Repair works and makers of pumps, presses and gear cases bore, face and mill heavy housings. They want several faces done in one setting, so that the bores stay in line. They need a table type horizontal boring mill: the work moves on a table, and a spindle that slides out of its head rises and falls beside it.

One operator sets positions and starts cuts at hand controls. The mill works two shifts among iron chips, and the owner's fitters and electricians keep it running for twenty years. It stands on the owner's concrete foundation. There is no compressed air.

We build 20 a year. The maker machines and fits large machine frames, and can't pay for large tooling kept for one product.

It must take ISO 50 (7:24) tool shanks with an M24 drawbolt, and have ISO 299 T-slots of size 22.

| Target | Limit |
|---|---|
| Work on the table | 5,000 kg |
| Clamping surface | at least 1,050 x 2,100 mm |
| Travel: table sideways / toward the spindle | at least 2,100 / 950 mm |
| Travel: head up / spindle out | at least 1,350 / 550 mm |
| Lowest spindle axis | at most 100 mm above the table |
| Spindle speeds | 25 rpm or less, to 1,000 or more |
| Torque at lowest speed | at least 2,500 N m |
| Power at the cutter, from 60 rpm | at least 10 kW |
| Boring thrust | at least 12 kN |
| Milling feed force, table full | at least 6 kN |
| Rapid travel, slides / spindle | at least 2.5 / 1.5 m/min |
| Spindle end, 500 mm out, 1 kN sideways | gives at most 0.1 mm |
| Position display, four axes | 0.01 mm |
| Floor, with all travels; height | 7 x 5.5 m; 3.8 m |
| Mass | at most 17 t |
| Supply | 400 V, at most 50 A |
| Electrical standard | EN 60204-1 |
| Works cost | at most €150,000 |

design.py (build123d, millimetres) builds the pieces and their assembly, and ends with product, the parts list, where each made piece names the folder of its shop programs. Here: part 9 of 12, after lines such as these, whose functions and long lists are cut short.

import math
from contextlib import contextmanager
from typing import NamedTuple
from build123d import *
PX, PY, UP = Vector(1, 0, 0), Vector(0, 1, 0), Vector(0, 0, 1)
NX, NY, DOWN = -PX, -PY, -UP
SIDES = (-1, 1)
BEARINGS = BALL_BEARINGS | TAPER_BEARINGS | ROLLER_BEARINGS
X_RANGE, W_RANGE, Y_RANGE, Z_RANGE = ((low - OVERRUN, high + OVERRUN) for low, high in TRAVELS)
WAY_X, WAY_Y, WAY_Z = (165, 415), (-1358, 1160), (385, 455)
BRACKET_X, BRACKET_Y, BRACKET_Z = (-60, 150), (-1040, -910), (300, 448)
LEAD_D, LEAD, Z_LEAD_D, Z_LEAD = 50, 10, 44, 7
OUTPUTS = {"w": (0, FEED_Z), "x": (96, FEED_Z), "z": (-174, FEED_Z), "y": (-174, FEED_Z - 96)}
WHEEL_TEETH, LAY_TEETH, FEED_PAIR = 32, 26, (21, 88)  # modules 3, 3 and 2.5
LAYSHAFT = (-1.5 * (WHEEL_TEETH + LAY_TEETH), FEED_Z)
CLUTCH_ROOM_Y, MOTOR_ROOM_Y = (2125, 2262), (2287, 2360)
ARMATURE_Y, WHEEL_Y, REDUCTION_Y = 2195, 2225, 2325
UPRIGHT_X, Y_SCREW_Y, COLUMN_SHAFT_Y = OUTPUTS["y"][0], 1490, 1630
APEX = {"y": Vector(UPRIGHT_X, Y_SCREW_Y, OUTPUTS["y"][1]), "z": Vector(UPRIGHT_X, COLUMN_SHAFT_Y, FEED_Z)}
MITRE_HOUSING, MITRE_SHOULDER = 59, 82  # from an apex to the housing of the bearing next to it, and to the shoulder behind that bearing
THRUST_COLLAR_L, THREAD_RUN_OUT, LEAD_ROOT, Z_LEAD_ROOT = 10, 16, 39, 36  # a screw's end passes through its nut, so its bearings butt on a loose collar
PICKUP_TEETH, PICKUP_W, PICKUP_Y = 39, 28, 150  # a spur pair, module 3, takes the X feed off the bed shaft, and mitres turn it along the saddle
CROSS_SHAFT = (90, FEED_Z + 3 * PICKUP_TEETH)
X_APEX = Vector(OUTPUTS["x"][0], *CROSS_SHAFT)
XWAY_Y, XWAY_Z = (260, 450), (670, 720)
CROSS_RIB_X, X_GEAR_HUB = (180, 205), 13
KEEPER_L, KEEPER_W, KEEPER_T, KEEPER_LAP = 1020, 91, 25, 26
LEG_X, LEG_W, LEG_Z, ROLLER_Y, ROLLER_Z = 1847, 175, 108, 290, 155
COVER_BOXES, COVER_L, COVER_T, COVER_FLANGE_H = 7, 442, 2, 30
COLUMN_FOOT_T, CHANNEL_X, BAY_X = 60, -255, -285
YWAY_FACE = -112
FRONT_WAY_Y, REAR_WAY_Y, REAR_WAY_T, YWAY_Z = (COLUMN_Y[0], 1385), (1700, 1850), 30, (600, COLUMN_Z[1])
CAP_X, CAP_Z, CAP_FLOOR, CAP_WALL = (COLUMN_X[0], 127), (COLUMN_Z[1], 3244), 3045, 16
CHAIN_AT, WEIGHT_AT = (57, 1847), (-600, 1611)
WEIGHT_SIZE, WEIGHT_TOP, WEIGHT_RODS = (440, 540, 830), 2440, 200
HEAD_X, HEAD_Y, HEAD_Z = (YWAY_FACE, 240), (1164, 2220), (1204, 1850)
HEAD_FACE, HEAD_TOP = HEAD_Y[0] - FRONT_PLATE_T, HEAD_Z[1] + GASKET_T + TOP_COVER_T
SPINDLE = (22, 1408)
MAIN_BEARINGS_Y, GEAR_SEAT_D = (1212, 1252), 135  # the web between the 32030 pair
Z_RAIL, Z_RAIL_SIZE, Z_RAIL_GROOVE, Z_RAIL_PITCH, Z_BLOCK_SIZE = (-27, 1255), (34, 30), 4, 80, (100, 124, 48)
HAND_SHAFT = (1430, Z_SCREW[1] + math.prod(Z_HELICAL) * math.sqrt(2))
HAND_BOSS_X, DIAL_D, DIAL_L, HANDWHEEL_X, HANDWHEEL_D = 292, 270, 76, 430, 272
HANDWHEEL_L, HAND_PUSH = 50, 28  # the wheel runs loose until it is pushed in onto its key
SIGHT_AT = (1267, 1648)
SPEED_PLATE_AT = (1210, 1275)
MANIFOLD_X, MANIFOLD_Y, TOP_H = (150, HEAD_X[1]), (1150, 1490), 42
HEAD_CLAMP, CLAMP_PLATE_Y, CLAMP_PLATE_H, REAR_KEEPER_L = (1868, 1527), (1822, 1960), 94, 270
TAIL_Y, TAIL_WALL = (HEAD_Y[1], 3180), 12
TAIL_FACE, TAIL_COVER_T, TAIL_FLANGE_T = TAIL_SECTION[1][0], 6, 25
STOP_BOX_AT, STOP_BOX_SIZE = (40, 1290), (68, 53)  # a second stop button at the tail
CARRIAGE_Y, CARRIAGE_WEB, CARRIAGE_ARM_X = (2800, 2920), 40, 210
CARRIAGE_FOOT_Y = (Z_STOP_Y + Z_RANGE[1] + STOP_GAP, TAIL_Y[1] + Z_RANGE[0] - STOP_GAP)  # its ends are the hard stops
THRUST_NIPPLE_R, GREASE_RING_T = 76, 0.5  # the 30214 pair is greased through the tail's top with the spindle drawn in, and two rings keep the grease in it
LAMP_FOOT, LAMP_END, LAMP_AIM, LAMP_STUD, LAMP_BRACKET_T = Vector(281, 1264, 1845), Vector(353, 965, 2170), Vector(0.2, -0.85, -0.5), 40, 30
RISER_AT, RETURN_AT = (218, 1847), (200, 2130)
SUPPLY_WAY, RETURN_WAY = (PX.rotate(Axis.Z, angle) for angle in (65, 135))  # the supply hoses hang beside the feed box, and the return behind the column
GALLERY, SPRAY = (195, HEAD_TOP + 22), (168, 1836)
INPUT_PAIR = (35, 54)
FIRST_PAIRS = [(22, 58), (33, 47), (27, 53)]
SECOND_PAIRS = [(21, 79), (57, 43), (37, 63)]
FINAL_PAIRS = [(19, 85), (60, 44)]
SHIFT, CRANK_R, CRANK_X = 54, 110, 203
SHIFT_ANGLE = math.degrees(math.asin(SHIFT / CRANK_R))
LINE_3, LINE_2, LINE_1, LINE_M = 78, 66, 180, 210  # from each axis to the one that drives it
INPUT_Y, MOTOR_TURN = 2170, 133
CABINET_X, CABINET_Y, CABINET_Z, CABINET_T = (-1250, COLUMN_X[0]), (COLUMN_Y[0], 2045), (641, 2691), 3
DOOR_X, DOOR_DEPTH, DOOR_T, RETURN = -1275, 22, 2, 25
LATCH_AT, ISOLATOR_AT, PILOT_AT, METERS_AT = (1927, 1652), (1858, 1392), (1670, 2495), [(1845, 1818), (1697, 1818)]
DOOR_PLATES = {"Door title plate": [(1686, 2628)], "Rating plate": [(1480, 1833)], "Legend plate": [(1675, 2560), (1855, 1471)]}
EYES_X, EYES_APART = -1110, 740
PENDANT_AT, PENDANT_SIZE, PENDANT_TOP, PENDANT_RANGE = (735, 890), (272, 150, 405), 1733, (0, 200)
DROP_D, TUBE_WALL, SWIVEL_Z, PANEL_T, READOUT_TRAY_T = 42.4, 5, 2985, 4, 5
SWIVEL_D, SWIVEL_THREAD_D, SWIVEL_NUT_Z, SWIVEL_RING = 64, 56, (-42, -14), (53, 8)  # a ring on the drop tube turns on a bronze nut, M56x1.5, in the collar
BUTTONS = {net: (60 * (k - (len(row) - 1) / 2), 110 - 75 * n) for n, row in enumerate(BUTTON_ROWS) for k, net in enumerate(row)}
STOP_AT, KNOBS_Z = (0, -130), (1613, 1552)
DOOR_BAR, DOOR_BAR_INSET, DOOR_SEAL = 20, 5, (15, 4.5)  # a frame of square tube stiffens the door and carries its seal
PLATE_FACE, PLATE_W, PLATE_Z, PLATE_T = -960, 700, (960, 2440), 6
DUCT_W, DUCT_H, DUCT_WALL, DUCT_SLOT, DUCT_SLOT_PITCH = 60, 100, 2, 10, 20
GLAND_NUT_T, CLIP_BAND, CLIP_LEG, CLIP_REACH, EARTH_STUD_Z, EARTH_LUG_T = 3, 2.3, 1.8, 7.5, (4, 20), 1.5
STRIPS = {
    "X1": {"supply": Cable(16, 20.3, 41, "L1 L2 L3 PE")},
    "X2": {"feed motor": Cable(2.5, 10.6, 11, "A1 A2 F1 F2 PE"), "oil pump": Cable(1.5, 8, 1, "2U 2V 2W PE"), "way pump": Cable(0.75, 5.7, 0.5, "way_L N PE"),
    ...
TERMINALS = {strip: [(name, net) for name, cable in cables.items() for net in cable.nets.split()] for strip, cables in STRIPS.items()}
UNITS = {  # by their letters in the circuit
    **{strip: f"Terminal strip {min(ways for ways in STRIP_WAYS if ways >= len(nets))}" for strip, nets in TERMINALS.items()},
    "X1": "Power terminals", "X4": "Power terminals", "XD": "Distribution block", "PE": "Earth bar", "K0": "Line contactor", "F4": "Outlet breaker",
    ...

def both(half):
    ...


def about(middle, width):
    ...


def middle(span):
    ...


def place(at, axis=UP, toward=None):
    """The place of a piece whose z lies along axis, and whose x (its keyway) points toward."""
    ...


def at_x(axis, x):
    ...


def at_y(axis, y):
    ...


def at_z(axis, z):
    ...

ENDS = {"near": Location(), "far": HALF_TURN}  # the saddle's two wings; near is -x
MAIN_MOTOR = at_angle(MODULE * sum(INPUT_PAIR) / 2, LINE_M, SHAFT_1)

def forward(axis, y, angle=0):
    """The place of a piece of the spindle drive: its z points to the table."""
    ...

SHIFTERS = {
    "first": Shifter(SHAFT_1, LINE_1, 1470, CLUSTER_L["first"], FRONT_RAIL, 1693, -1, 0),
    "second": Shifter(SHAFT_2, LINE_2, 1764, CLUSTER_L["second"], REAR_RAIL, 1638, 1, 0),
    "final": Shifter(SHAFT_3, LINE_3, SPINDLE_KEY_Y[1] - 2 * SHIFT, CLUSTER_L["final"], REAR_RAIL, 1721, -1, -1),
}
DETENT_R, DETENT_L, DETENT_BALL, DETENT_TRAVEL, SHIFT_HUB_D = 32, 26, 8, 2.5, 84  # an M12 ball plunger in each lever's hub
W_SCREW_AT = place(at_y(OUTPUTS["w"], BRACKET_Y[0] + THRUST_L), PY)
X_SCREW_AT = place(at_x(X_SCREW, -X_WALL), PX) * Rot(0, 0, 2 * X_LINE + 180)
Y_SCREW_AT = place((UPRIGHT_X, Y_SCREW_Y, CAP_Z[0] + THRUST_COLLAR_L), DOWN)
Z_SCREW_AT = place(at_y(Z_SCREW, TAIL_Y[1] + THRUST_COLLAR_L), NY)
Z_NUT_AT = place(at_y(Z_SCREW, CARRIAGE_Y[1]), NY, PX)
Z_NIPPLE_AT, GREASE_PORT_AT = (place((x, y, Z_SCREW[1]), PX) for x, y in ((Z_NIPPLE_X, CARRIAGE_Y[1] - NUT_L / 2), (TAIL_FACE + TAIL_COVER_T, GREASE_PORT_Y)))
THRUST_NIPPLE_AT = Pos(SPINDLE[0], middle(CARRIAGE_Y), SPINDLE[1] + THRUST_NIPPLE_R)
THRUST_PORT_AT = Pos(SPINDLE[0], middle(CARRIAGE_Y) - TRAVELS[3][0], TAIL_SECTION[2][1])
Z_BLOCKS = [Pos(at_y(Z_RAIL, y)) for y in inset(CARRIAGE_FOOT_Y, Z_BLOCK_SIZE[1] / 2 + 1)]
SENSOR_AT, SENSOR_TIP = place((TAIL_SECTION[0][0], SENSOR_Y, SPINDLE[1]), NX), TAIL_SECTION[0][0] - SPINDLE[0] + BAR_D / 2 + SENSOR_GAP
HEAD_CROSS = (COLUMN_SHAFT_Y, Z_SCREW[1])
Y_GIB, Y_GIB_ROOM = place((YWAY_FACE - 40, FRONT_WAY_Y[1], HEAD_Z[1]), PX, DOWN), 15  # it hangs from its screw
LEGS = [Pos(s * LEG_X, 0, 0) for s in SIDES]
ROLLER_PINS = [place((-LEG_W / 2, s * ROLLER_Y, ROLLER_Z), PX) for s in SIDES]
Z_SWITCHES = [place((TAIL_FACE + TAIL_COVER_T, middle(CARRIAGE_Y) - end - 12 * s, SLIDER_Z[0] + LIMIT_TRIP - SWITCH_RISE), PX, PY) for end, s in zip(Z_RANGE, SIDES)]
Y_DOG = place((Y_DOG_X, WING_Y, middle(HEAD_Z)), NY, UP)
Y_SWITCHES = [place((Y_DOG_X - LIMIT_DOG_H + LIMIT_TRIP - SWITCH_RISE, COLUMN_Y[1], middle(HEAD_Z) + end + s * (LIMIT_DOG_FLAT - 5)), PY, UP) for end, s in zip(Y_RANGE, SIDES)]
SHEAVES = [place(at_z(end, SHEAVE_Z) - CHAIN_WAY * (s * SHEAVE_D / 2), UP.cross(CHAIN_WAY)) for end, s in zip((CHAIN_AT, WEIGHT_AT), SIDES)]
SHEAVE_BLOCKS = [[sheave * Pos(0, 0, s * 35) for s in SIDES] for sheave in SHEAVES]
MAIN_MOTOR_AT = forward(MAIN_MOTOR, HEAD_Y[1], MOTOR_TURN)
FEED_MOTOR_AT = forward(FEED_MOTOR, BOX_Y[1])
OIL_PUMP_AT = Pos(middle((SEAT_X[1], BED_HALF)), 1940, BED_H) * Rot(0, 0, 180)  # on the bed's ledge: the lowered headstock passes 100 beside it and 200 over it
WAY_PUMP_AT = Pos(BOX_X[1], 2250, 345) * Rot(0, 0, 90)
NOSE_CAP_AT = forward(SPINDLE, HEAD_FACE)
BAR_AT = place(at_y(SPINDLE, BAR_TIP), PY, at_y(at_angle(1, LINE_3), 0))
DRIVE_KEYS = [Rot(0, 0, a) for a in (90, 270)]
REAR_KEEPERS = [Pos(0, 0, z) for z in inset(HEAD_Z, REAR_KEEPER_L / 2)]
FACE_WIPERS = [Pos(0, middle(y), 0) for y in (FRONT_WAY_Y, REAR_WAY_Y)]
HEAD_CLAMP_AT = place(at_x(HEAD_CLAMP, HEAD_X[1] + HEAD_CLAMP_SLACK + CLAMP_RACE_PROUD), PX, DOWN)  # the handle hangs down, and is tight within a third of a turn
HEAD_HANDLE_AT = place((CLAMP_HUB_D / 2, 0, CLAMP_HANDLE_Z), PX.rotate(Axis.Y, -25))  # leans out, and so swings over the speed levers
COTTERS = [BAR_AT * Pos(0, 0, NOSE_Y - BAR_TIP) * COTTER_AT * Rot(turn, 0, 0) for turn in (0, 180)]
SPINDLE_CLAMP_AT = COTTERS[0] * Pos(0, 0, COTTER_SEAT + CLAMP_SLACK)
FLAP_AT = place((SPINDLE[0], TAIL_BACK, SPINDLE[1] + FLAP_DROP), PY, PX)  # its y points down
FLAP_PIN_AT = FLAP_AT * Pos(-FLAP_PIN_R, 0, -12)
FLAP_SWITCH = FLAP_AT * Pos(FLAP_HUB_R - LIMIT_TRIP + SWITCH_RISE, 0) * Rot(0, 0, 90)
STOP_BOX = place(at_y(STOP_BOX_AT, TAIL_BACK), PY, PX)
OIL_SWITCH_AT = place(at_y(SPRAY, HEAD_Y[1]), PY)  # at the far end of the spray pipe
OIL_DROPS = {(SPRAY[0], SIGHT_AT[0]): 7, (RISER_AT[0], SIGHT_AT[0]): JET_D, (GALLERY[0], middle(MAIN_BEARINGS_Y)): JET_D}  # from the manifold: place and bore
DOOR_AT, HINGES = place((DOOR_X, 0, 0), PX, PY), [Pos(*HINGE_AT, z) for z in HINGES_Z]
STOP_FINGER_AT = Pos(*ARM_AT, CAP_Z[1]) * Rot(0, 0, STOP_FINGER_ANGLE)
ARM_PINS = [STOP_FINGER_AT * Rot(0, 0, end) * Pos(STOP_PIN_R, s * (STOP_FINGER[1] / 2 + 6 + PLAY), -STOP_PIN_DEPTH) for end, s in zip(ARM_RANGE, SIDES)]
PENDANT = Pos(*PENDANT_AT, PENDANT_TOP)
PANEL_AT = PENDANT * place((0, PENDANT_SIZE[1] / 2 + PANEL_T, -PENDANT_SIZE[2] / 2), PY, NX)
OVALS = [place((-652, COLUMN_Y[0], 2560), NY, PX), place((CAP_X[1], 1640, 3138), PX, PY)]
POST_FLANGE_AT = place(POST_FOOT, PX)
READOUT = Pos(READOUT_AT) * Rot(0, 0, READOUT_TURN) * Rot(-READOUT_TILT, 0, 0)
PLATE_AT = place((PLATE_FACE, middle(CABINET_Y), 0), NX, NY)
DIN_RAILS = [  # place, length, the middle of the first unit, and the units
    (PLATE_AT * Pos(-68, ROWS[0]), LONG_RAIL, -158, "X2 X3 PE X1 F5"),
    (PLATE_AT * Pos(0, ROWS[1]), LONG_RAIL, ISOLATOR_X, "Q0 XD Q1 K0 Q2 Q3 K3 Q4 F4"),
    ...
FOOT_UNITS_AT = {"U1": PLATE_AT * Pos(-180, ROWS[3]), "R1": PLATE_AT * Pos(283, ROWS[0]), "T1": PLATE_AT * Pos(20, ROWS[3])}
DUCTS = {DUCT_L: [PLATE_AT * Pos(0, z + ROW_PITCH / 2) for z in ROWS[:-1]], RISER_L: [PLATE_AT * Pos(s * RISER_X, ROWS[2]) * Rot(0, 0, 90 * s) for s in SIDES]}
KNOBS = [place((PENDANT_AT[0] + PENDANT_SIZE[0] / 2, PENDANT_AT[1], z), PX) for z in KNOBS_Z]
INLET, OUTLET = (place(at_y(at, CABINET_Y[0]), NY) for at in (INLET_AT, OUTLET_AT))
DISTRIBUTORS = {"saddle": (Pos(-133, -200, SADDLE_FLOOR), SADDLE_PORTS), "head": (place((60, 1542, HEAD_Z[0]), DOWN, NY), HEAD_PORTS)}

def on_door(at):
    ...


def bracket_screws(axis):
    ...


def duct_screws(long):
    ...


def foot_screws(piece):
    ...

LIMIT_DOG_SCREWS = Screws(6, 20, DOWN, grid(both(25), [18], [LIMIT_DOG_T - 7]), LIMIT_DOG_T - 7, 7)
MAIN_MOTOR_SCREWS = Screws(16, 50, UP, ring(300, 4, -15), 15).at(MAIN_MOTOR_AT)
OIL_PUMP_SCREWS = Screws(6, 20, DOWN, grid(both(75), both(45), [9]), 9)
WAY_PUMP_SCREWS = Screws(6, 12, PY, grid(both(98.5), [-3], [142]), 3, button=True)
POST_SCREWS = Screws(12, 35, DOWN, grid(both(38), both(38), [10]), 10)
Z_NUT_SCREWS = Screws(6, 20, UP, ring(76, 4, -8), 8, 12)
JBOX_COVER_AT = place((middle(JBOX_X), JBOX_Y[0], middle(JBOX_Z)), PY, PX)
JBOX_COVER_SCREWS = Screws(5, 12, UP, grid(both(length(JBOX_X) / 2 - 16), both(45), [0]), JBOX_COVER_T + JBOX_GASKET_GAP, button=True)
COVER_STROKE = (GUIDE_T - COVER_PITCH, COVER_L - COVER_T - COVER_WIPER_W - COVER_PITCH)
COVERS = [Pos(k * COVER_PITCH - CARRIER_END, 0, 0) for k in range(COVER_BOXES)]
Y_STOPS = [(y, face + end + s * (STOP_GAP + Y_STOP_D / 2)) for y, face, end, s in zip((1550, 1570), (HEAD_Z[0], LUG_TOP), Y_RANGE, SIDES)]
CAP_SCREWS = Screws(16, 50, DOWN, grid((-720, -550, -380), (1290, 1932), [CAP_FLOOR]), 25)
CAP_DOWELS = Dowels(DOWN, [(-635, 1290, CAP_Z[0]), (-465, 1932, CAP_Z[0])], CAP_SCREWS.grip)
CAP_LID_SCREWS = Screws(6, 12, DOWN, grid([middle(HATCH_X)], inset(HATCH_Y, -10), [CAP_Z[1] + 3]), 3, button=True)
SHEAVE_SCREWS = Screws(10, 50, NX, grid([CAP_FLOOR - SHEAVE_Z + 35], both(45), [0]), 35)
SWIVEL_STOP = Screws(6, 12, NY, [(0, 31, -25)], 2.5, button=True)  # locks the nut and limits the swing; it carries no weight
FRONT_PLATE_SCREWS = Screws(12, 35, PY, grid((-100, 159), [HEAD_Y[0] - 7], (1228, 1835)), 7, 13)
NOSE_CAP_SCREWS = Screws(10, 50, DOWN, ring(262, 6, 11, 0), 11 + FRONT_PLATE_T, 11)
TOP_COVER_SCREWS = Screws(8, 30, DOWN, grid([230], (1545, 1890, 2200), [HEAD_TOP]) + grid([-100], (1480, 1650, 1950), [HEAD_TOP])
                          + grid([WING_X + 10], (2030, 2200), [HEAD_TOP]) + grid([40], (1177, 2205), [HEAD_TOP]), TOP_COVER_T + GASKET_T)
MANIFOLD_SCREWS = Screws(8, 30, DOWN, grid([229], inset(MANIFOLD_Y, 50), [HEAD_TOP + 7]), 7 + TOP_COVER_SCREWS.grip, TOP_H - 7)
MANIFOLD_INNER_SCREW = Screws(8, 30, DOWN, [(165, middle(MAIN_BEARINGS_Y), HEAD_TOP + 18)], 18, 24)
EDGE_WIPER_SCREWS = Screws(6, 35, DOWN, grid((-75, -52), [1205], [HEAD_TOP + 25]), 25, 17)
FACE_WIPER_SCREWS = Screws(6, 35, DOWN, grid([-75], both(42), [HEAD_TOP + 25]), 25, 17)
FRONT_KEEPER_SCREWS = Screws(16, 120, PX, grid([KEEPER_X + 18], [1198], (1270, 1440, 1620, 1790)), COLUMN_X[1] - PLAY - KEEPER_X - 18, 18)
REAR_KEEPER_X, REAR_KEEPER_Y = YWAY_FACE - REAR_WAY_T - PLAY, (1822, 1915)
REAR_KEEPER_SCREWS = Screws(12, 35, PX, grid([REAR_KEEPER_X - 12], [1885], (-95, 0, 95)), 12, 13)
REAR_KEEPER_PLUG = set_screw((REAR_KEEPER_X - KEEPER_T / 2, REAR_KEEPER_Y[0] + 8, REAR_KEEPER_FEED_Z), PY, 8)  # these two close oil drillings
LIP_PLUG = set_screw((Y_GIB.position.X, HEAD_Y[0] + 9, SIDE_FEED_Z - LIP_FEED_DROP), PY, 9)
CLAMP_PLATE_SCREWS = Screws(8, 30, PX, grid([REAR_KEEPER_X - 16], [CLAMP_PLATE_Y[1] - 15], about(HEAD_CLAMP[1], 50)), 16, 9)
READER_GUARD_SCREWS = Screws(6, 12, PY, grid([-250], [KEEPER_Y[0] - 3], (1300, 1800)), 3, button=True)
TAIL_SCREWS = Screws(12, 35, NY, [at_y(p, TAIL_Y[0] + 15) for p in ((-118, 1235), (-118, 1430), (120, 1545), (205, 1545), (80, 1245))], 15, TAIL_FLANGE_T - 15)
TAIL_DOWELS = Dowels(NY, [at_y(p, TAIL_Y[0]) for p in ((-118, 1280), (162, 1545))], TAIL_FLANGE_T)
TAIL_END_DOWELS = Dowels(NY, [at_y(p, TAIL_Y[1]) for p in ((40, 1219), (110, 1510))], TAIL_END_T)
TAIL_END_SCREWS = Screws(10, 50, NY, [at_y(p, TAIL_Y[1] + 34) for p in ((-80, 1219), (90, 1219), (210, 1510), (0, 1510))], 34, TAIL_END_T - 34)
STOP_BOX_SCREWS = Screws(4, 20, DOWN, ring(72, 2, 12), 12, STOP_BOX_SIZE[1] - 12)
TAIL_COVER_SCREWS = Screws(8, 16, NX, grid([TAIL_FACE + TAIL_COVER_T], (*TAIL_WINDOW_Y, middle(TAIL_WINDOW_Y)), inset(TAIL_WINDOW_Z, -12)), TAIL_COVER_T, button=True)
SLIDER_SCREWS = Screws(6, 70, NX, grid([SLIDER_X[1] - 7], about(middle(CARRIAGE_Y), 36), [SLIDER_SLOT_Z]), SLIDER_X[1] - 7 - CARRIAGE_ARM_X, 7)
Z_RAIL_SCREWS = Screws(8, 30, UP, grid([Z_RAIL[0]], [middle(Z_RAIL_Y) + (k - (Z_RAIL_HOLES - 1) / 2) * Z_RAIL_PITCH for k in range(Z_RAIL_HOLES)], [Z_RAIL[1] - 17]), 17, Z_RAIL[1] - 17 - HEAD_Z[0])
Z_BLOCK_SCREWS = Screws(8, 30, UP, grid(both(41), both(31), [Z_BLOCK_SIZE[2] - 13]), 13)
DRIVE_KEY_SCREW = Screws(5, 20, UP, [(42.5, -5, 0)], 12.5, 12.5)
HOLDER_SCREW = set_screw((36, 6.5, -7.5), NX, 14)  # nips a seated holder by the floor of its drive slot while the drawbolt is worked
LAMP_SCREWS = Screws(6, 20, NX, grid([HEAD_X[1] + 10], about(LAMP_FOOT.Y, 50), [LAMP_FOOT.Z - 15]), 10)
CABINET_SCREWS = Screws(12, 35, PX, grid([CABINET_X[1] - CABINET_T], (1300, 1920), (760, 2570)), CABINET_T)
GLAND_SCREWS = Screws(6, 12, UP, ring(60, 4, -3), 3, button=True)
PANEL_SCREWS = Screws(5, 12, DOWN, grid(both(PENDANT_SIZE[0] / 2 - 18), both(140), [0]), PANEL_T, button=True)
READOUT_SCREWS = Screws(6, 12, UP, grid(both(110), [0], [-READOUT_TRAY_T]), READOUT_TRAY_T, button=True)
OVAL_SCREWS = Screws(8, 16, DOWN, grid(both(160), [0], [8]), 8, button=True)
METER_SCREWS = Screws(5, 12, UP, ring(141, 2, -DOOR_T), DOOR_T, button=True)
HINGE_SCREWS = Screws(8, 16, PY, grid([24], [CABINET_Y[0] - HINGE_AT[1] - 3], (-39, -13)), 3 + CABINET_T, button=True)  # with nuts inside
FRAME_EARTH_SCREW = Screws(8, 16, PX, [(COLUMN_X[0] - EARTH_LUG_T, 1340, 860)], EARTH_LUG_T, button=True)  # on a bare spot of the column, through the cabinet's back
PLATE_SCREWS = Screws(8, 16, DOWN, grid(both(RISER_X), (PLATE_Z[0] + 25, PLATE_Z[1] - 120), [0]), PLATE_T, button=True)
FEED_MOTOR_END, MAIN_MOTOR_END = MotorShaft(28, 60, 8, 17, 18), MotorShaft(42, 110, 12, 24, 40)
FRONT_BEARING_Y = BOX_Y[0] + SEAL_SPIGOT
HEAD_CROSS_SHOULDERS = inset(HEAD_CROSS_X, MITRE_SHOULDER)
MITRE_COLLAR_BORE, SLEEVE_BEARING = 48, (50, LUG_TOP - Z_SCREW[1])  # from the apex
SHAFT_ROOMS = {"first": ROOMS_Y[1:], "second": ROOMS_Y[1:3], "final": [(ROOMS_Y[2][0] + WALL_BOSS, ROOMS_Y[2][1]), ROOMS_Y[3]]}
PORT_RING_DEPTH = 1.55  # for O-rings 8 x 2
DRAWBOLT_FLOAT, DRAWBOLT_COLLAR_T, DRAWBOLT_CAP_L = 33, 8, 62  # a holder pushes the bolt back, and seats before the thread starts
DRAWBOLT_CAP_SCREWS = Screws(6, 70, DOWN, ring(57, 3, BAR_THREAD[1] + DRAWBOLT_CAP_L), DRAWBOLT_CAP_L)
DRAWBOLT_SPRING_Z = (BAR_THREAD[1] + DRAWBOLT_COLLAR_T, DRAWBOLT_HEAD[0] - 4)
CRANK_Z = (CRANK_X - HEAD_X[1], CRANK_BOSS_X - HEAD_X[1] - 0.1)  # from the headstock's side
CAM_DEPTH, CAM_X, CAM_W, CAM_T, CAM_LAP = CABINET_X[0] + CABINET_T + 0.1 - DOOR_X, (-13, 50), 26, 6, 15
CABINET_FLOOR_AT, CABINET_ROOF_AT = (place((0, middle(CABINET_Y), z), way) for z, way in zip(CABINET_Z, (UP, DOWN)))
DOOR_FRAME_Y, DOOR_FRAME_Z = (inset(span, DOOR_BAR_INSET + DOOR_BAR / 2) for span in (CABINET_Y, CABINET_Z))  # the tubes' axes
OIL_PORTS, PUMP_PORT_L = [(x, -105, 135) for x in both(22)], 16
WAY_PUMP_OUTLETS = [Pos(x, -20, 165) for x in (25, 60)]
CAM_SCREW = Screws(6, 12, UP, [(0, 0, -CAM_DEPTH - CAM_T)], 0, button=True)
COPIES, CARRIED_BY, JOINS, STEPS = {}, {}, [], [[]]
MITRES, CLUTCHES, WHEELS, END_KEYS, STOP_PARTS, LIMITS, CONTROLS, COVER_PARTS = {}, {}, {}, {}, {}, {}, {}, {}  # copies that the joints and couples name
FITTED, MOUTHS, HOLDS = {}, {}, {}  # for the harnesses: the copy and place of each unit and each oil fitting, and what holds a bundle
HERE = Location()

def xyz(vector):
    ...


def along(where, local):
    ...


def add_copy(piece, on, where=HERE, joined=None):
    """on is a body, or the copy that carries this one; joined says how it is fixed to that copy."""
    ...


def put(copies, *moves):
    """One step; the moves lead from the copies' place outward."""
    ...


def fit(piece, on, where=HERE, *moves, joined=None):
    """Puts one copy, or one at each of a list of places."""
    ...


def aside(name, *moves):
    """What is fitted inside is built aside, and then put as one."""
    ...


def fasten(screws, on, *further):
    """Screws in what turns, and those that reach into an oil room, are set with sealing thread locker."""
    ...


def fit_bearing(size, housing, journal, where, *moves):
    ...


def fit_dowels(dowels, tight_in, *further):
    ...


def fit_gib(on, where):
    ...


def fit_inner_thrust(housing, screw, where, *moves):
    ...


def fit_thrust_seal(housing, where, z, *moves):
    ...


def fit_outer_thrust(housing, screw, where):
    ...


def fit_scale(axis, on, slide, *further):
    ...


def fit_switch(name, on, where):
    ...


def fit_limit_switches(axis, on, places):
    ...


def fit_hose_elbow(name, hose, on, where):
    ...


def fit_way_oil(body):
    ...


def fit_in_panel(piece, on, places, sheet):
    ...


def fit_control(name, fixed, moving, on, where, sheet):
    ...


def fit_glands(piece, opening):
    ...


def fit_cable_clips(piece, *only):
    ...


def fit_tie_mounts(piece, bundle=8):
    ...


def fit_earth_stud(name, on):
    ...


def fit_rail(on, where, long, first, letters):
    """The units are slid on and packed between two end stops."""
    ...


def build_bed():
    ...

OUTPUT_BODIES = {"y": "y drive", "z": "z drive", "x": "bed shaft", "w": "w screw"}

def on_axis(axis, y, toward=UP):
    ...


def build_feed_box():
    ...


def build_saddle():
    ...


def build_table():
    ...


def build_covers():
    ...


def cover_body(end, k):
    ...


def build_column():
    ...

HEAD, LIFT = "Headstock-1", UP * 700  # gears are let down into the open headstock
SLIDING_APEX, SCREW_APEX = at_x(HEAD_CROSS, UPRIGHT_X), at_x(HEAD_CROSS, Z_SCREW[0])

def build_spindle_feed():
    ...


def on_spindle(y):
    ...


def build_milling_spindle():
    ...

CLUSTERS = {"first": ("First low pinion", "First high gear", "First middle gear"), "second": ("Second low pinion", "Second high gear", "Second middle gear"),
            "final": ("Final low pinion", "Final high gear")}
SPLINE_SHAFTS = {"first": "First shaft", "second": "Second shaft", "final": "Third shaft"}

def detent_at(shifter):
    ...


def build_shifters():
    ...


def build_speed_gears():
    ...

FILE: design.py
def build_tail():
    fit("Tapped cotter", "spindle", COTTERS[1], along(COTTERS[0], UP * 160))
    bar, carriage, width, out = fit("Boring spindle", "boring spindle", BAR_AT, NY * 2000), "Thrust carriage-1", BEARINGS[30214][2], PY * 500
    fit("Drive key", bar, [BAR_AT * key for key in DRIVE_KEYS], NY * 30)
    fasten(DRIVE_KEY_SCREW.at(*(BAR_AT * key for key in DRIVE_KEYS)), bar)
    for key in DRIVE_KEYS:
        fasten(HOLDER_SCREW.at(BAR_AT * key), bar)
    fit("Plain cotter", "spindle", COTTERS[0], along(COTTERS[0], UP * 110))
    STOP_PARTS["spindle clamp"] = fit("Cap screw M10x50", "spindle clamp", SPINDLE_CLAMP_AT, along(SPINDLE_CLAMP_AT, UP * 130))
    with aside("tail housing", PY * 1100):
        tail = fit("Tail housing", "head")
        fit("Shaft seal 130", tail, forward(SPINDLE, TAIL_Y[0] + TAIL_FLANGE_T), NY * 40, joined="press")
        fit("Carriage rail", "head", HERE, PY * 1000)
        fasten(Z_RAIL_SCREWS, "head")
    fasten(TAIL_SCREWS, "head")
    fit_dowels(TAIL_DOWELS, HEAD)
    fit("Grease ring", bar, on_spindle(CARRIAGE_Y[0]), out)
    fit_bearing(30214, carriage, bar, forward(SPINDLE, CARRIAGE_Y[0] + width), out)
    with aside("thrust carriage", out):
        fit("Thrust carriage", "carriage")
        fit("Spindle feed nut", "carriage", Z_NUT_AT, PY * 120)
        fasten(Z_NUT_SCREWS.at(Z_NUT_AT), "carriage")
        fit("Grease nipple", "carriage", THRUST_NIPPLE_AT, UP * 20)
        fit("Carriage block", "carriage", Z_BLOCKS, DOWN * 100)
        fasten(Z_BLOCK_SCREWS.at(*Z_BLOCKS), "carriage")
    fit_bearing(30214, carriage, bar, on_spindle(CARRIAGE_Y[1] - width), out)
    fit("Grease ring", bar, forward(SPINDLE, CARRIAGE_Y[1]), out)
    fit("Lock nut M70", bar, on_spindle(CARRIAGE_Y[1] + GREASE_RING_T), out)
    fit("Drawbolt", "drawbolt", BAR_AT, PY * 2300)
    fit("Return spring", bar, BAR_AT * Pos(0, 0, DRAWBOLT_SPRING_Z[0]), out)
    fit("Drawbolt cap", bar, BAR_AT, out)
    fasten(DRAWBOLT_CAP_SCREWS.at(BAR_AT), bar, out)
    fit("Spindle sensor", "head", SENSOR_AT, NX * 80)
    fit("Thrust collar", "Z screw-1", Z_SCREW_AT, PY * 100, joined="press")
    with aside("tail end plate", PY * 100):
        plate = fit("Tail end plate", "head")
        fit_inner_thrust(plate, "Z screw-1", Z_SCREW_AT, NY * 100)
        fit_thrust_seal(plate, Z_SCREW_AT, THRUST_COLLAR_L, NY * 100)
    fasten(TAIL_END_SCREWS, "head")
    fit_dowels(TAIL_END_DOWELS, tail)
    fit_outer_thrust("Tail end plate-1", "Z screw-1", Z_SCREW_AT)
    fit("Grease nipple", "carriage", Z_NIPPLE_AT, PX * 50)
    fit("Tail cover", "head", HERE, PX * 50)
    fasten(TAIL_COVER_SCREWS, "head")
    fit("Drain plug", "head", GREASE_PORT_AT, PX * 20)
    fit("Drain plug", "head", THRUST_PORT_AT, UP * 20)
    fit("Slider", "carriage", HERE, PX * 50)
    fasten(SLIDER_SCREWS, "carriage")
    fit_scale("z", "head", "carriage")
    fasten(bracket_screws("z"), "carriage")
    fit_limit_switches("z", "head", Z_SWITCHES)
    STOP_PARTS["flap"] = fit("Dowel 8x20", "Tail end plate-1", FLAP_PIN_AT, PY * 30, joined="press")
    fit("Drawbolt flap", "flap", FLAP_AT, PY * 30)
    fit("Shoulder screw", "head", FLAP_AT, PY * 50)
    fit_switch("flap", "head", FLAP_SWITCH)
    put([add_copy("Stop box", "head", STOP_BOX), add_copy("Stop button", "tail stop button", STOP_BOX * Pos(0, 0, STOP_BOX_SIZE[1]))], PY * 50)
    fasten(STOP_BOX_SCREWS.at(STOP_BOX), "head")


def build_head_top():
    fit("Spray pipe", HEAD, HERE, PY * 1000, joined="glue")
    fit("Oil pressure switch", "head", OIL_SWITCH_AT, PY * 20)
    fit("Bearing oil pipe", HEAD, HERE, LIFT, joined="glue")
    fit("Top cover gasket", "head", HERE, UP * 50)
    fit("Top cover", "head", HERE, UP * 50)
    fasten(TOP_COVER_SCREWS, "head")
    elbow = fit("Pipe elbow", "head", place(at_z(RISER_AT, HEAD_TOP), UP, NY), UP * 20)
    pipe = fit("Riser pipe", elbow, HERE, NY * 30, joined="crimp")  # by a cutting ring at each end
    with aside("oil manifold", NY * 20, UP * 50):
        fit("Oil manifold", "head")
        JOINS.append([pipe, fit("Pipe union", "head", on_axis(GALLERY, MANIFOLD_Y[1]), PY * 20), "crimp"])
        fit("Pipe plug", "head", forward(GALLERY, MANIFOLD_Y[0]), NY * 20)
        fit("Pipe plug", "head", place((MANIFOLD_X[0], SIGHT_AT[0], GALLERY[1]), NX), NX * 20)
        fit("O-ring 8x2", "head", [Pos(*at, HEAD_TOP + PORT_RING_DEPTH / 2) for at in OIL_DROPS], DOWN * 10)
    fasten(MANIFOLD_SCREWS, "head")
    fasten(MANIFOLD_INNER_SCREW, "head")
    for k, (kind, where) in enumerate((("Edge", HERE), *(("Face", where) for where in FACE_WIPERS)), 1):
        with aside(f"way wiper {k}", UP * 50):
            fit(f"{kind} felt", fit(f"{kind} wiper holder", "head", where), where, (PY if kind == "Edge" else NX) * 20, joined="glue")
    fasten(EDGE_WIPER_SCREWS, "head")
    fasten(FACE_WIPER_SCREWS.at(*FACE_WIPERS), "head")
    fit_hose_elbow("riser", 8, "head", place(at_z(RISER_AT, HEAD_Z[0]), DOWN, SUPPLY_WAY))
    fit_hose_elbow("drain", 25, "head", place(at_z(RETURN_AT, HEAD_Z[0]), DOWN, RETURN_WAY))


def build_head_clamp():
    fit("Clamp plate", "head", HERE, NX * 40, UP * 1700)
    fasten(CLAMP_PLATE_SCREWS, "head")
    fit("Clamp rod", "head", place(at_x(HEAD_CLAMP, 0), PX), PX * 450)
    fit("Nut M16", "head", place(at_x(HEAD_CLAMP, REAR_KEEPER_X - KEEPER_T), NX), NX * 30, UP * 1700)
    fit("Clamp race", "head clamp", HEAD_CLAMP_AT, PX * 60)
    hub = fit("Clamp hub", "head clamp", HEAD_CLAMP_AT, PX * 60)
    fit("Clamp handle", hub, HEAD_CLAMP_AT * HEAD_HANDLE_AT, along(HEAD_CLAMP_AT * HEAD_HANDLE_AT, UP * 28), PX * 100)


def build_headstock():
    with aside("headstock", UP * 1950):
        fit("Headstock", "head")
        build_spindle_feed()
        build_shifters()
        build_milling_spindle()
        build_speed_gears()
        build_tail()
        build_head_top()
        fit_way_oil("head")
        fasten(LIP_PLUG, "head")
        for piece, where, way, screws in (
                ("Front plate", HERE, NY * 300, FRONT_PLATE_SCREWS), ("Nose cap", NOSE_CAP_AT, NY * 300, NOSE_CAP_SCREWS.at(NOSE_CAP_AT)),
                ("Lamp bracket", HERE, PX * 100, LAMP_SCREWS), ("Limit dog", Y_DOG, NX * 100, LIMIT_DOG_SCREWS.at(Y_DOG))):
            fit(piece, "head", where, way)
            fasten(screws, "head")
        fit("Lamp", "head", Pos(LAMP_FOOT), UP * 80)
        fit("Sight glass", "head", place(at_x(SIGHT_AT, HEAD_X[1]), PX), PX * 40)
        fit("Speed plate", HEAD, place(at_x(SPEED_PLATE_AT, HEAD_X[1]), PX, PY), PX * 40, joined="glue")
        fit("Chain anchor", "head", Pos(*CHAIN_AT, HEAD_TOP), UP * 100)
        with aside("main motor", PY * 1100):
            put([add_copy("Main motor case", "head", MAIN_MOTOR_AT), add_copy("Main motor shaft", "main motor", forward(MAIN_MOTOR, HEAD_Y[1], LINE_M + 180))])
            pinion_at = forward(MAIN_MOTOR, INPUT_Y, LINE_M + 180)
            fasten(MAIN_MOTOR_END.screw.at(pinion_at), fit("Main motor pinion", "main motor", pinion_at, NY * 120))
        fasten(MAIN_MOTOR_SCREWS.only(0, 1), "head", NX * 250)
        fasten(MAIN_MOTOR_SCREWS.only(2, 3), "head", UP * 250)
    fit("Front keeper", "head", HERE, NY * 150)
    fasten(FRONT_KEEPER_SCREWS, "head")
    fit("Rear keeper", "head", REAR_KEEPERS[0], UP * 1900)
    with aside("upper rear keeper", UP * 1900):
        fasten(REAR_KEEPER_PLUG.at(REAR_KEEPERS[1]), fit("Rear keeper", "head", REAR_KEEPERS[1]))
    fasten(REAR_KEEPER_SCREWS.at(*REAR_KEEPERS), "head")
    build_head_clamp()
    fit_gib("head", Y_GIB)
    STOP_PARTS["y high"] = fit("Dowel 30x60", "Column-1", place(at_x(Y_STOPS[1], BAY_X), PX), PX * 200, joined="press")
    fit_scale("y", "frame", "head")
    fasten(bracket_screws("y"), "head")
    for piece in ("Headstock", "Front keeper", "Tail housing", "Tail cover", "Slider", "Column", "Bed"):
        fit_cable_clips(piece)
    fit("Reader guard", "head", HERE, NY * 100)
    fasten(READER_GUARD_SCREWS, "head")
    fit_limit_switches("y", "frame", Y_SWITCHES)


def build_cap():
    cap = "Column cap-1"
    fit("Thrust collar", "Y screw-1", Y_SCREW_AT, UP * 100, joined="press")
    with aside("column cap", UP * 100):
        fit("Column cap", "frame")
        fit_inner_thrust(cap, "Y screw-1", Y_SCREW_AT, DOWN * 100)
        fit_thrust_seal(cap, Y_SCREW_AT, THRUST_COLLAR_L, DOWN * 100)
        fit_bearing(6206, cap, "Column feed shaft-1", Pos(UPRIGHT_X, COLUMN_SHAFT_Y, CAP_Z[0]), DOWN * 100)
    fasten(CAP_SCREWS, "frame")
    fit_dowels(CAP_DOWELS, "Column-1")
    fit_outer_thrust(cap, "Y screw-1", Y_SCREW_AT)
    for k, (where, blocks) in enumerate(zip(SHEAVES, SHEAVE_BLOCKS), 1):
        with aside(f"sheave {k}", UP * 250):
            sheave, seats = fit("Chain sheave", f"sheave {k}", where), [where * Pos(0, 0, 12 * side - 8) for side in SIDES]
            with aside(f"sheave pin {k}", along(where, DOWN * 100)):
                pin = fit("Sheave pin", "frame", where)
                fit_bearing(6206, sheave, pin, seats[0], along(where, DOWN * 50))
            fit_bearing(6206, sheave, pin, seats[1], along(where, UP * 50))
            for side, support in zip(SIDES, blocks):
                fit("Sheave block", pin, support, along(where, UP * (40 * side)), joined="press")
        fasten(SHEAVE_SCREWS.at(*blocks), "frame")
    for where in OVALS:
        fit("Oval plate", "frame", where, along(where, UP * 30))
        fasten(OVAL_SCREWS.at(where), "frame")

def build_pendant():
    swivel = Pos(*PENDANT_AT, SWIVEL_Z)
    with aside("pendant arm", UP * 250):
        arm = fit("Pendant arm", "arm")
        fit("Swivel collar", arm, swivel, DOWN * 40, joined="weld")
        fit("Stop finger", arm, STOP_FINGER_AT, DOWN * 220, joined="weld")
    STOP_PARTS["arm"] = fit("Dowel 12x30", "Column cap-1", ARM_PINS, UP * 30, joined="press")
    fit("Cap lid", "frame", HERE, UP * 10, PY * 800)
    fasten(CAP_LID_SCREWS, "frame")
    with aside("pendant", DOWN * 120):
        case = fit("Pendant case", "pendant", PENDANT)
        fit("Pendant roof", case, PENDANT, UP * 30, joined="weld")
        fit("Pendant floor", case, PENDANT * Pos(0, 0, 3 - PENDANT_SIZE[2]), DOWN * 30, joined="weld")
        flange = fit("Pendant flange", "pendant", PENDANT, UP * 30)
        fasten(GLAND_SCREWS.at(PENDANT), "pendant")
        tube = fit("Drop tube", flange, swivel, UP * 60, joined="weld")
        fit("Swivel nut", "arm", swivel, UP * 120)
        fit("Swivel ring", tube, swivel * Pos(0, 0, SWIVEL_NUT_Z[1]), UP * 90, joined="weld")
        fit_control("axis selector", "Selector barrel", "Selector knob", "pendant", KNOBS[0], 3)
        fit_control("feed rate", "Potentiometer", "Potentiometer knob", "pendant", KNOBS[1], 3)
        fit_tie_mounts("Pendant case", STRIPS["X6"]["pendant"].d)
    STOP_PARTS["pendant"] = fasten(SWIVEL_STOP.at(swivel), "arm")[0]


PAST_TONGUE = NY * 29  # what is as wide as the mounting plate steps aside for the latch's tongue


def build_mounting_plate():
    with aside("mounting plate", NX * 10, PAST_TONGUE, NX * 400):
        fit("Mounting plate", "frame", PLATE_AT)
        for long, places in DUCTS.items():
            fit(f"Wiring duct {long}", "frame", places, NX * 100)
            fasten(duct_screws(long).at(*places), "frame", NX * DUCT_H)
        for rail in DIN_RAILS:
            fit_rail("frame", *rail)
        for letter, where in FOOT_UNITS_AT.items():
            FITTED[letter] = fit(UNITS[letter], "frame", where, NX * 200), where
            fasten(foot_screws(UNITS[letter]).at(where), "frame", NX * 200)
    fasten(PLATE_SCREWS.at(PLATE_AT), "frame")


def build_cabinet():
    with aside("cabinet", NX * 150):
        body = fit("Cabinet body", "frame")
        fit("Cabinet floor", body, CABINET_FLOOR_AT, DOWN * 50, joined="weld")
        fit("Cabinet roof", body, CABINET_ROOF_AT, UP * 50, joined="weld")
        fit("Plate boss", body, [place(seat + PX * PLATE_T, PX) for seat in PLATE_SCREWS.at(PLATE_AT).seats], NX * 350, joined="weld")
        fit_earth_stud("cabinet", body)
        eyes = [Pos(EYES_X, eye, CABINET_Z[1]) for eye in about(middle(CABINET_Y), EYES_APART)]
        fit("Eye bolt", "frame", eyes, UP * 40)
        fit("Nut M16", "frame", [eye * Pos(0, 0, -CABINET_T) * Rot(180, 0, 0) for eye in eyes], DOWN * 40)
        fit("Cable inlet", "frame", INLET, NY * 20)
        fit("Gland nut M32", "frame", INLET * Pos(0, 0, -CABINET_T - GLAND_NUT_T), PY * 20)
        fit_in_panel("Service outlet", "frame", [OUTLET], CABINET_T)
        fit_glands("Cabinet body", NX * 350)
        fit_glands("Cabinet floor", NX * 350)
        fit_tie_mounts("Cabinet body")
    fasten(CABINET_SCREWS, "frame")
    FITTED["frame earth"] = fasten(FRAME_EARTH_SCREW, "frame")[0], place(Vector(FRAME_EARTH_SCREW.seats[0]) + PX * EARTH_LUG_T, PY, NX)
    build_mounting_plate()


def build_door():
    fit("Nut M8", "frame", [place(seat + PY * HINGE_SCREWS.grip, PY) for seat in HINGE_SCREWS.at(*HINGES).seats], PY * 20)
    with aside("door", NY * (CAM_LAP + 3), NX * 100):  # the cam hooks behind the cabinet's tongue
        door, bars = fit("Cabinet door", "door", DOOR_AT), DOOR_X + DOOR_T + DOOR_BAR / 2
        stiles = fit("Door stile", door, [Pos(bars, y, middle(CABINET_Z)) for y in DOOR_FRAME_Y], PX * 40, joined="weld")
        fit("Door rail", door, [place((bars, middle(CABINET_Y), z), PY) for z in DOOR_FRAME_Z], PX * 40, joined="weld")
        for where in HINGES:
            put([add_copy("Hinge pin half", "frame", where), add_copy("Hinge socket half", door, where, "weld")], NY * 40)
        fit_earth_stud("door", door)
        fit("Door seal", stiles[0], DOOR_AT, PX * 40, joined="glue")
        fit_tie_mounts("Cabinet door")
        fit("Panel meter", door, [on_door(at) for at in METERS_AT], NX * 60)
        fasten(METER_SCREWS.at(*(on_door(at) for at in METERS_AT)), door)
        fit_in_panel("Pilot lamp", door, [on_door(PILOT_AT)], DOOR_T)
        fit_control("isolator", "Isolator plate", "Isolator handle", door, on_door(ISOLATOR_AT), DOOR_T)
        for piece, places in DOOR_PLATES.items():
            fit(piece, door, [on_door(at) for at in places], NX * 60, joined="glue")
        latch = on_door(LATCH_AT)
        fit_control("latch", "Latch housing", "Latch handle", door, latch, DOOR_T)
        fit("Latch cam", "latch", latch, PX * 30)
        fasten(CAM_SCREW.at(latch), "latch")
    fasten(HINGE_SCREWS.at(*HINGES), "frame")


def build_services():
    fit("Oil pump", "frame", OIL_PUMP_AT, PX * 500)
    fasten(OIL_PUMP_SCREWS.at(OIL_PUMP_AT), "frame", UP * 200, PX * 400)
    for name, port in zip(("pump outlet", "pump inlet"), OIL_PORTS):
        fit_hose_elbow(name, 8, "frame", OIL_PUMP_AT * place(port, UP, NY))
    way_pump = fit("Way oil pump", "frame", WAY_PUMP_AT, PX * 400)
    MOUTHS.update({f"{body} feed": (way_pump, WAY_PUMP_AT * outlet) for body, outlet in zip(DISTRIBUTORS, WAY_PUMP_OUTLETS)})
    fasten(WAY_PUMP_SCREWS.at(WAY_PUMP_AT), "frame")
    tilt = along(READOUT, UP * 40)
    with aside("readout stand", PX * 400):
        post = fit("Readout post", "frame")
        fit("Post flange", post, POST_FLANGE_AT, NX * 30, joined="weld")
        fit("Readout tray", post, READOUT, tilt, joined="weld")
    fasten(POST_SCREWS.at(POST_FLANGE_AT), "frame")
    fit("Readout", "frame", READOUT, tilt)
    fasten(READOUT_SCREWS.at(READOUT), "frame")


def close_up():
    """Lids, the pendant's panel and the door go on when the wiring is laid."""
    for long, places in DUCTS.items():
        # a cover clips over its duct's fingers
        put([add_copy(f"Duct cover {long}", f"Wiring duct {long}-{k}", where, "clamp") for k, where in enumerate(places, 1)], NX * 130, PAST_TONGUE, NX * 200)
    with aside("junction box cover", NY * 50):
        fit("Junction box gasket", fit("Junction box cover", "saddle", JBOX_COVER_AT), JBOX_COVER_AT, PY * 30, joined="glue")
    fasten(JBOX_COVER_SCREWS.at(JBOX_COVER_AT), "saddle")
    with aside("pendant panel", PY * 80):
        panel = fit("Pendant panel", "pendant", PANEL_AT)
        fit("Pendant handle", panel, [PANEL_AT * Pos(x, 0, 0) for x in both(PENDANT_SIZE[0] / 2 - 7)], PY * 30, joined="weld")
        for net, at in BUTTONS.items():
            fit_control(f"{net} button", "Button barrel", "Push button", "pendant", PANEL_AT * Pos(*at), PANEL_SCREWS.grip)
        fit_control("stop button", "Stop barrel", "Stop button", "pendant", PANEL_AT * Pos(*STOP_AT), PANEL_SCREWS.grip)
    fasten(PANEL_SCREWS.at(PANEL_AT), "pendant")
    build_door()


for build in (build_bed, build_feed_box, build_saddle, build_table, build_covers, build_column, build_headstock, build_cap, build_pendant, build_cabinet, build_services, close_up):
    build()


def placed(piece, shape):
    return [where * shape for where in COPIES[piece]]


def bodies():
    found = {"frame": []}
    for name in CARRIED_BY:
        body = name
        while body in CARRIED_BY:
            body = CARRIED_BY[body]
        found.setdefault(body, []).append(name)
    return found


# ---------------------------------------------------------------- motion

JOINTS, COUPLES, LOOPS, FOLLOWERS, STOPS, CABLES = [], [], [], [], [], []


def joint(kind, body, on, at, axis, travel=None, name=None, **more):
    JOINTS.append({"name": name or body, "type": kind, "on": on, "moves": body, "at": xyz(at), "axis": xyz(axis)}
                  | ({"range": [round(end, 3) for end in travel]} if travel else {}) | more)


def geared(body, on, at, axis, drive, ratio, *between):
    """A shaft that follows another joint; between: its own gear, key or screw, then the one that it follows."""
    joint("hinge", body, on, at, axis)
    COUPLES.append({"follows": body, "drive": drive, "ratio": ratio, "between": list(between)})


def ends(name, travel, *pairs):
    STOPS.extend({"joint": name, "at": round(at, 3), "between": list(pair)} for at, pair in zip(travel, pairs))


def cable(d, finish, *through):
    CABLES.append({"d": d, "finish": finish, "through": [[body, xyz(at), xyz(Vector(way).normalized())] for body, at, way in through]})


def link_axes():
    per_mm = -360 / LEAD
    joint("slide", "saddle", "frame", (-middle(WAY_X), 0, WAY_Z[1]), PY, W_RANGE, "w axis")
    ends("w axis", W_RANGE, ("Keeper plate-2", "Saddle stop-1"), ("Keeper plate-2", "Saddle stop-2"))
    geared("w screw", "frame", W_SCREW_AT.position, PY, "w axis", per_mm, "W screw-1", "Feed nut-1")

    joint("slide", "table", "saddle", (0, -middle(XWAY_Y), XWAY_Z[1]), PX, X_RANGE, "x axis")
    ends("x axis", X_RANGE, *[("Table nut bracket-1", "Saddle-1")] * 2)
    geared("x screw", "saddle", X_SCREW_AT.position, PX, "x axis", per_mm, "X screw-1", "Feed nut-2")
    geared("cross shaft", "saddle", at_x(CROSS_SHAFT, CROSS_RIB_X[1]), PX, "x screw", -1, "Table feed gear-1", "Table feed gear-2")
    geared("pickup shaft", "saddle", X_APEX + NY * MITRE_SHOULDER, PY, "cross shaft", 1, MITRES["pickup"], MITRES["cross shaft"])
    geared("sliding spur", "saddle", at_y(OUTPUTS["x"], PICKUP_Y), PY, "pickup shaft", -1, "Sliding spur gear-1", "Pickup gear-1")
    geared("bed shaft", "frame", at_y(OUTPUTS["x"], BRACKET_Y[1]), PY, "sliding spur", 1, "Bed feed shaft-1", "Sliding spur gear-1")

    joint("slide", "head", "frame", (YWAY_FACE, middle(FRONT_WAY_Y), middle(HEAD_Z)), UP, Y_RANGE, "y axis")
    ends("y axis", Y_RANGE, (HEAD, STOP_PARTS["y low"]), (HEAD, STOP_PARTS["y high"]))
    geared("y screw", "frame", Y_SCREW_AT.position, UP, "y axis", per_mm, "Y screw-1", "Feed nut-3")
    geared("y drive", "frame", APEX["y"] + PY * MITRE_SHOULDER, PY, "y screw", -1, MITRES["y drive"], MITRES["y screw"])
    joint("slide", "weight", "frame", (WEIGHT_AT[0], WEIGHT_AT[1] + WEIGHT_RODS, WEIGHT_TOP), UP, (-Y_RANGE[1], -Y_RANGE[0]))
    COUPLES.append({"follows": "weight", "drive": "y axis", "ratio": -1, "cable": True})
    for k, sheave in enumerate(SHEAVES, 1):
        joint("hinge", f"sheave {k}", "frame", sheave.position, along(sheave, UP))

    joint("slide", "carriage", "head", at_y(Z_RAIL, middle(CARRIAGE_FOOT_Y)) + UP * 20, NY, Z_RANGE, "z axis")
    ends("z axis", Z_RANGE, ("Thrust carriage-1", "Tail end plate-1"), ("Thrust carriage-1", "Tail housing-1"))
    geared("z screw", "head", Z_SCREW_AT.position, PY, "z axis", 360 / Z_LEAD, "Z screw-1", "Spindle feed nut-1")
    geared("hand shaft", "head", at_x(HAND_SHAFT, HAND_BOSS_X), PX, "z screw", -1, "Hand feed gear-2", "Hand feed gear-1")
    joint("slide", "handwheel", "hand shaft", at_x(HAND_SHAFT, HANDWHEEL_X + HANDWHEEL_L / 2), NX, (0, HAND_PUSH))  # off its key it also turns freely
    ends("handwheel", (0, HAND_PUSH), *(("Handwheel-1", STOP_PARTS[f"wheel {end}"]) for end in ("out", "in")))
    geared("head cross shaft", "head", at_x(HEAD_CROSS, HEAD_CROSS_SHOULDERS[1]), PX, "z screw", 1, MITRES["cross, screw end"], MITRES["z screw"])
    geared("sliding mitre", "head", SLIDING_APEX + UP * middle(SLEEVE_BEARING), UP, "head cross shaft", -1, "Sliding mitre-1", MITRES["cross, column end"])
    geared("column shaft", "frame", APEX["z"] + UP * MITRE_SHOULDER, UP, "sliding mitre", 1, "Column feed shaft-1", "Sliding mitre-1")
    geared("z drive", "frame", APEX["z"] + PY * MITRE_SHOULDER, PY, "column shaft", -1, MITRES["z drive"], MITRES["column shaft"])


def link_feed_box():
    joint("hinge", "feed motor", "frame", FEED_MOTOR_AT.position, PY)
    geared("layshaft", "frame", at_y(LAYSHAFT, MOTOR_ROOM_Y[1]), PY, "feed motor", -FEED_PAIR[0] / FEED_PAIR[1], "Reduction wheel-1", "Feed motor pinion-1")
    for first, second in ("wx", "zy"):
        geared(f"{first} wheel", "frame", at_y(OUTPUTS[first], WHEEL_Y), PY, "layshaft", -LAY_TEETH / WHEEL_TEETH, WHEELS[first], "Layshaft pinion-1")
        geared(f"{second} wheel", "frame", at_y(OUTPUTS[second], WHEEL_Y), PY, f"{first} wheel", -1, WHEELS[second], WHEELS[first])
    for k, (axis, driven) in enumerate(OUTPUT_BODIES.items(), 1):
        geared(f"{axis} clutch shaft", "frame", at_y(OUTPUTS[axis], FRONT_BEARING_Y), PY, driven, 1, f"Muff coupling-{k}", *END_KEYS[driven])


TOP_GEAR = [("final", FINAL_PAIRS[1], "Spindle high gear-1"), ("second", SECOND_PAIRS[1], "Second high wheel-1"), ("first", FIRST_PAIRS[1], "First high wheel-1")]


def link_spindle():
    joint("hinge", "spindle", "head", at_y(SPINDLE, MAIN_BEARINGS_Y[0]), PY)
    geared("boring spindle", "carriage", at_y(SPINDLE, CARRIAGE_Y[0]), PY, "spindle", 1, "Boring spindle-1", "Spindle key-1")
    joint("slide", "drawbolt", "boring spindle", at_y(SPINDLE, CARRIAGE_Y[1]), PY, (0, DRAWBOLT_FLOAT))  # a spanner also turns it
    ends("drawbolt", (0, DRAWBOLT_FLOAT), ("Drawbolt-1", "Boring spindle-1"), ("Drawbolt-1", "Drawbolt cap-1"))
    driven = "spindle"
    for name, pair, wheel in TOP_GEAR:
        shifter = SHIFTERS[name]
        geared(f"{name} cluster", f"{name} fork", at_y(shifter.shaft, shifter.groove), PY, driven, -pair[1] / pair[0], f"{CLUSTERS[name][1]}-1", wheel)
        driven = f"{name} shaft"
        geared(driven, "head", at_y(shifter.shaft, SHAFT_ROOMS[name][0][0]), PY, f"{name} cluster", 1, f"{SPLINE_SHAFTS[name]}-1", f"{CLUSTERS[name][0]}-1")
    geared("main motor", "head", MAIN_MOTOR_AT.position, PY, driven, -INPUT_PAIR[1] / INPUT_PAIR[0], "Main motor pinion-1", "Input wheel-1")
    for k, (name, shifter) in enumerate(SHIFTERS.items(), 1):
        lever, swing = f"{name} lever", about(shifter.hang * shifter.step * SHIFT_ANGLE, 2 * SHIFT_ANGLE)
        joint("hinge", lever, "head", shifter.rest.position, PX, swing, holds_by=[f"Detent ball-{k}", HEAD])
        ends(lever, swing, *[(f"Shift hub-{k}", f"Dowel 8x20-{k}")] * 2)
        joint("slide", f"{name} fork", "head", at_y(shifter.rail, shifter.groove), PY, about(-shifter.step * SHIFT, 2 * SHIFT))
        LOOPS.append({"type": "slot", "between": [f"{name} fork", lever], "at": xyz((shifter.lever * Pos(CRANK_R, 0, CRANK_Z[0] - 9)).position), "axis": xyz(PX), "along": xyz(UP)})
        joint("slide", f"{name} detent", lever, detent_at(shifter).position, PX, (0, DETENT_TRAVEL))
        FOLLOWERS.append({"joint": f"{name} detent", "between": [f"Detent ball-{k}", HEAD], "toward": -1})


def link_covers():
    """Each box slides over the next smaller one, from where their guides meet to where its wiper meets that box's catches."""
    for n, (end, turn) in enumerate(ENDS.items()):
        for k in range(1, COVER_BOXES - 1):
            own, smaller = COVER_PARTS[end, k], COVER_PARTS[end, k - 1]
            joint("slide", cover_body(end, k), cover_body(end, k - 1), (turn * COVERS[k] * Pos(COVER_L, XWAY_Y[1], XWAY_Z[1])).position, along(turn, PX), COVER_STROKE)
            ends(cover_body(end, k), COVER_STROKE, (own["guide"], smaller["guide"]), (own["wiper"], smaller["box"]))
        for k, pin in enumerate(ROLLER_PINS, 1):
            joint("hinge", f"{end} roller {k}", "saddle", (LEGS[n] * pin * Pos(0, 0, LEG_W / 2)).position, PX)


def cover_moves(drawn, by):
    """Where the boxes stand once the table has moved by so much: it takes along the largest first, and each takes the next at the end of its stroke."""
    for end, turn in ENDS.items():
        left = by * along(turn, PX).X
        for k in reversed(range(1, COVER_BOXES)):
            wanted = drawn.get((end, k), 0) + left
            drawn[end, k] = min(max(wanted, COVER_STROKE[0]), COVER_STROKE[1])
            left = wanted - drawn[end, k]
    return {cover_body(end, k): round(out) for (end, k), out in drawn.items() if k < COVER_BOXES - 1}


def link_switch(name, body, where, dog):
    joint("slide", f"{name} plunger", body, (where * Pos(0, 45, 15)).position, along(where, PY), (-5, 0))
    FOLLOWERS.append({"joint": f"{name} plunger", "between": [LIMITS[name][1], dog], "toward": 1})
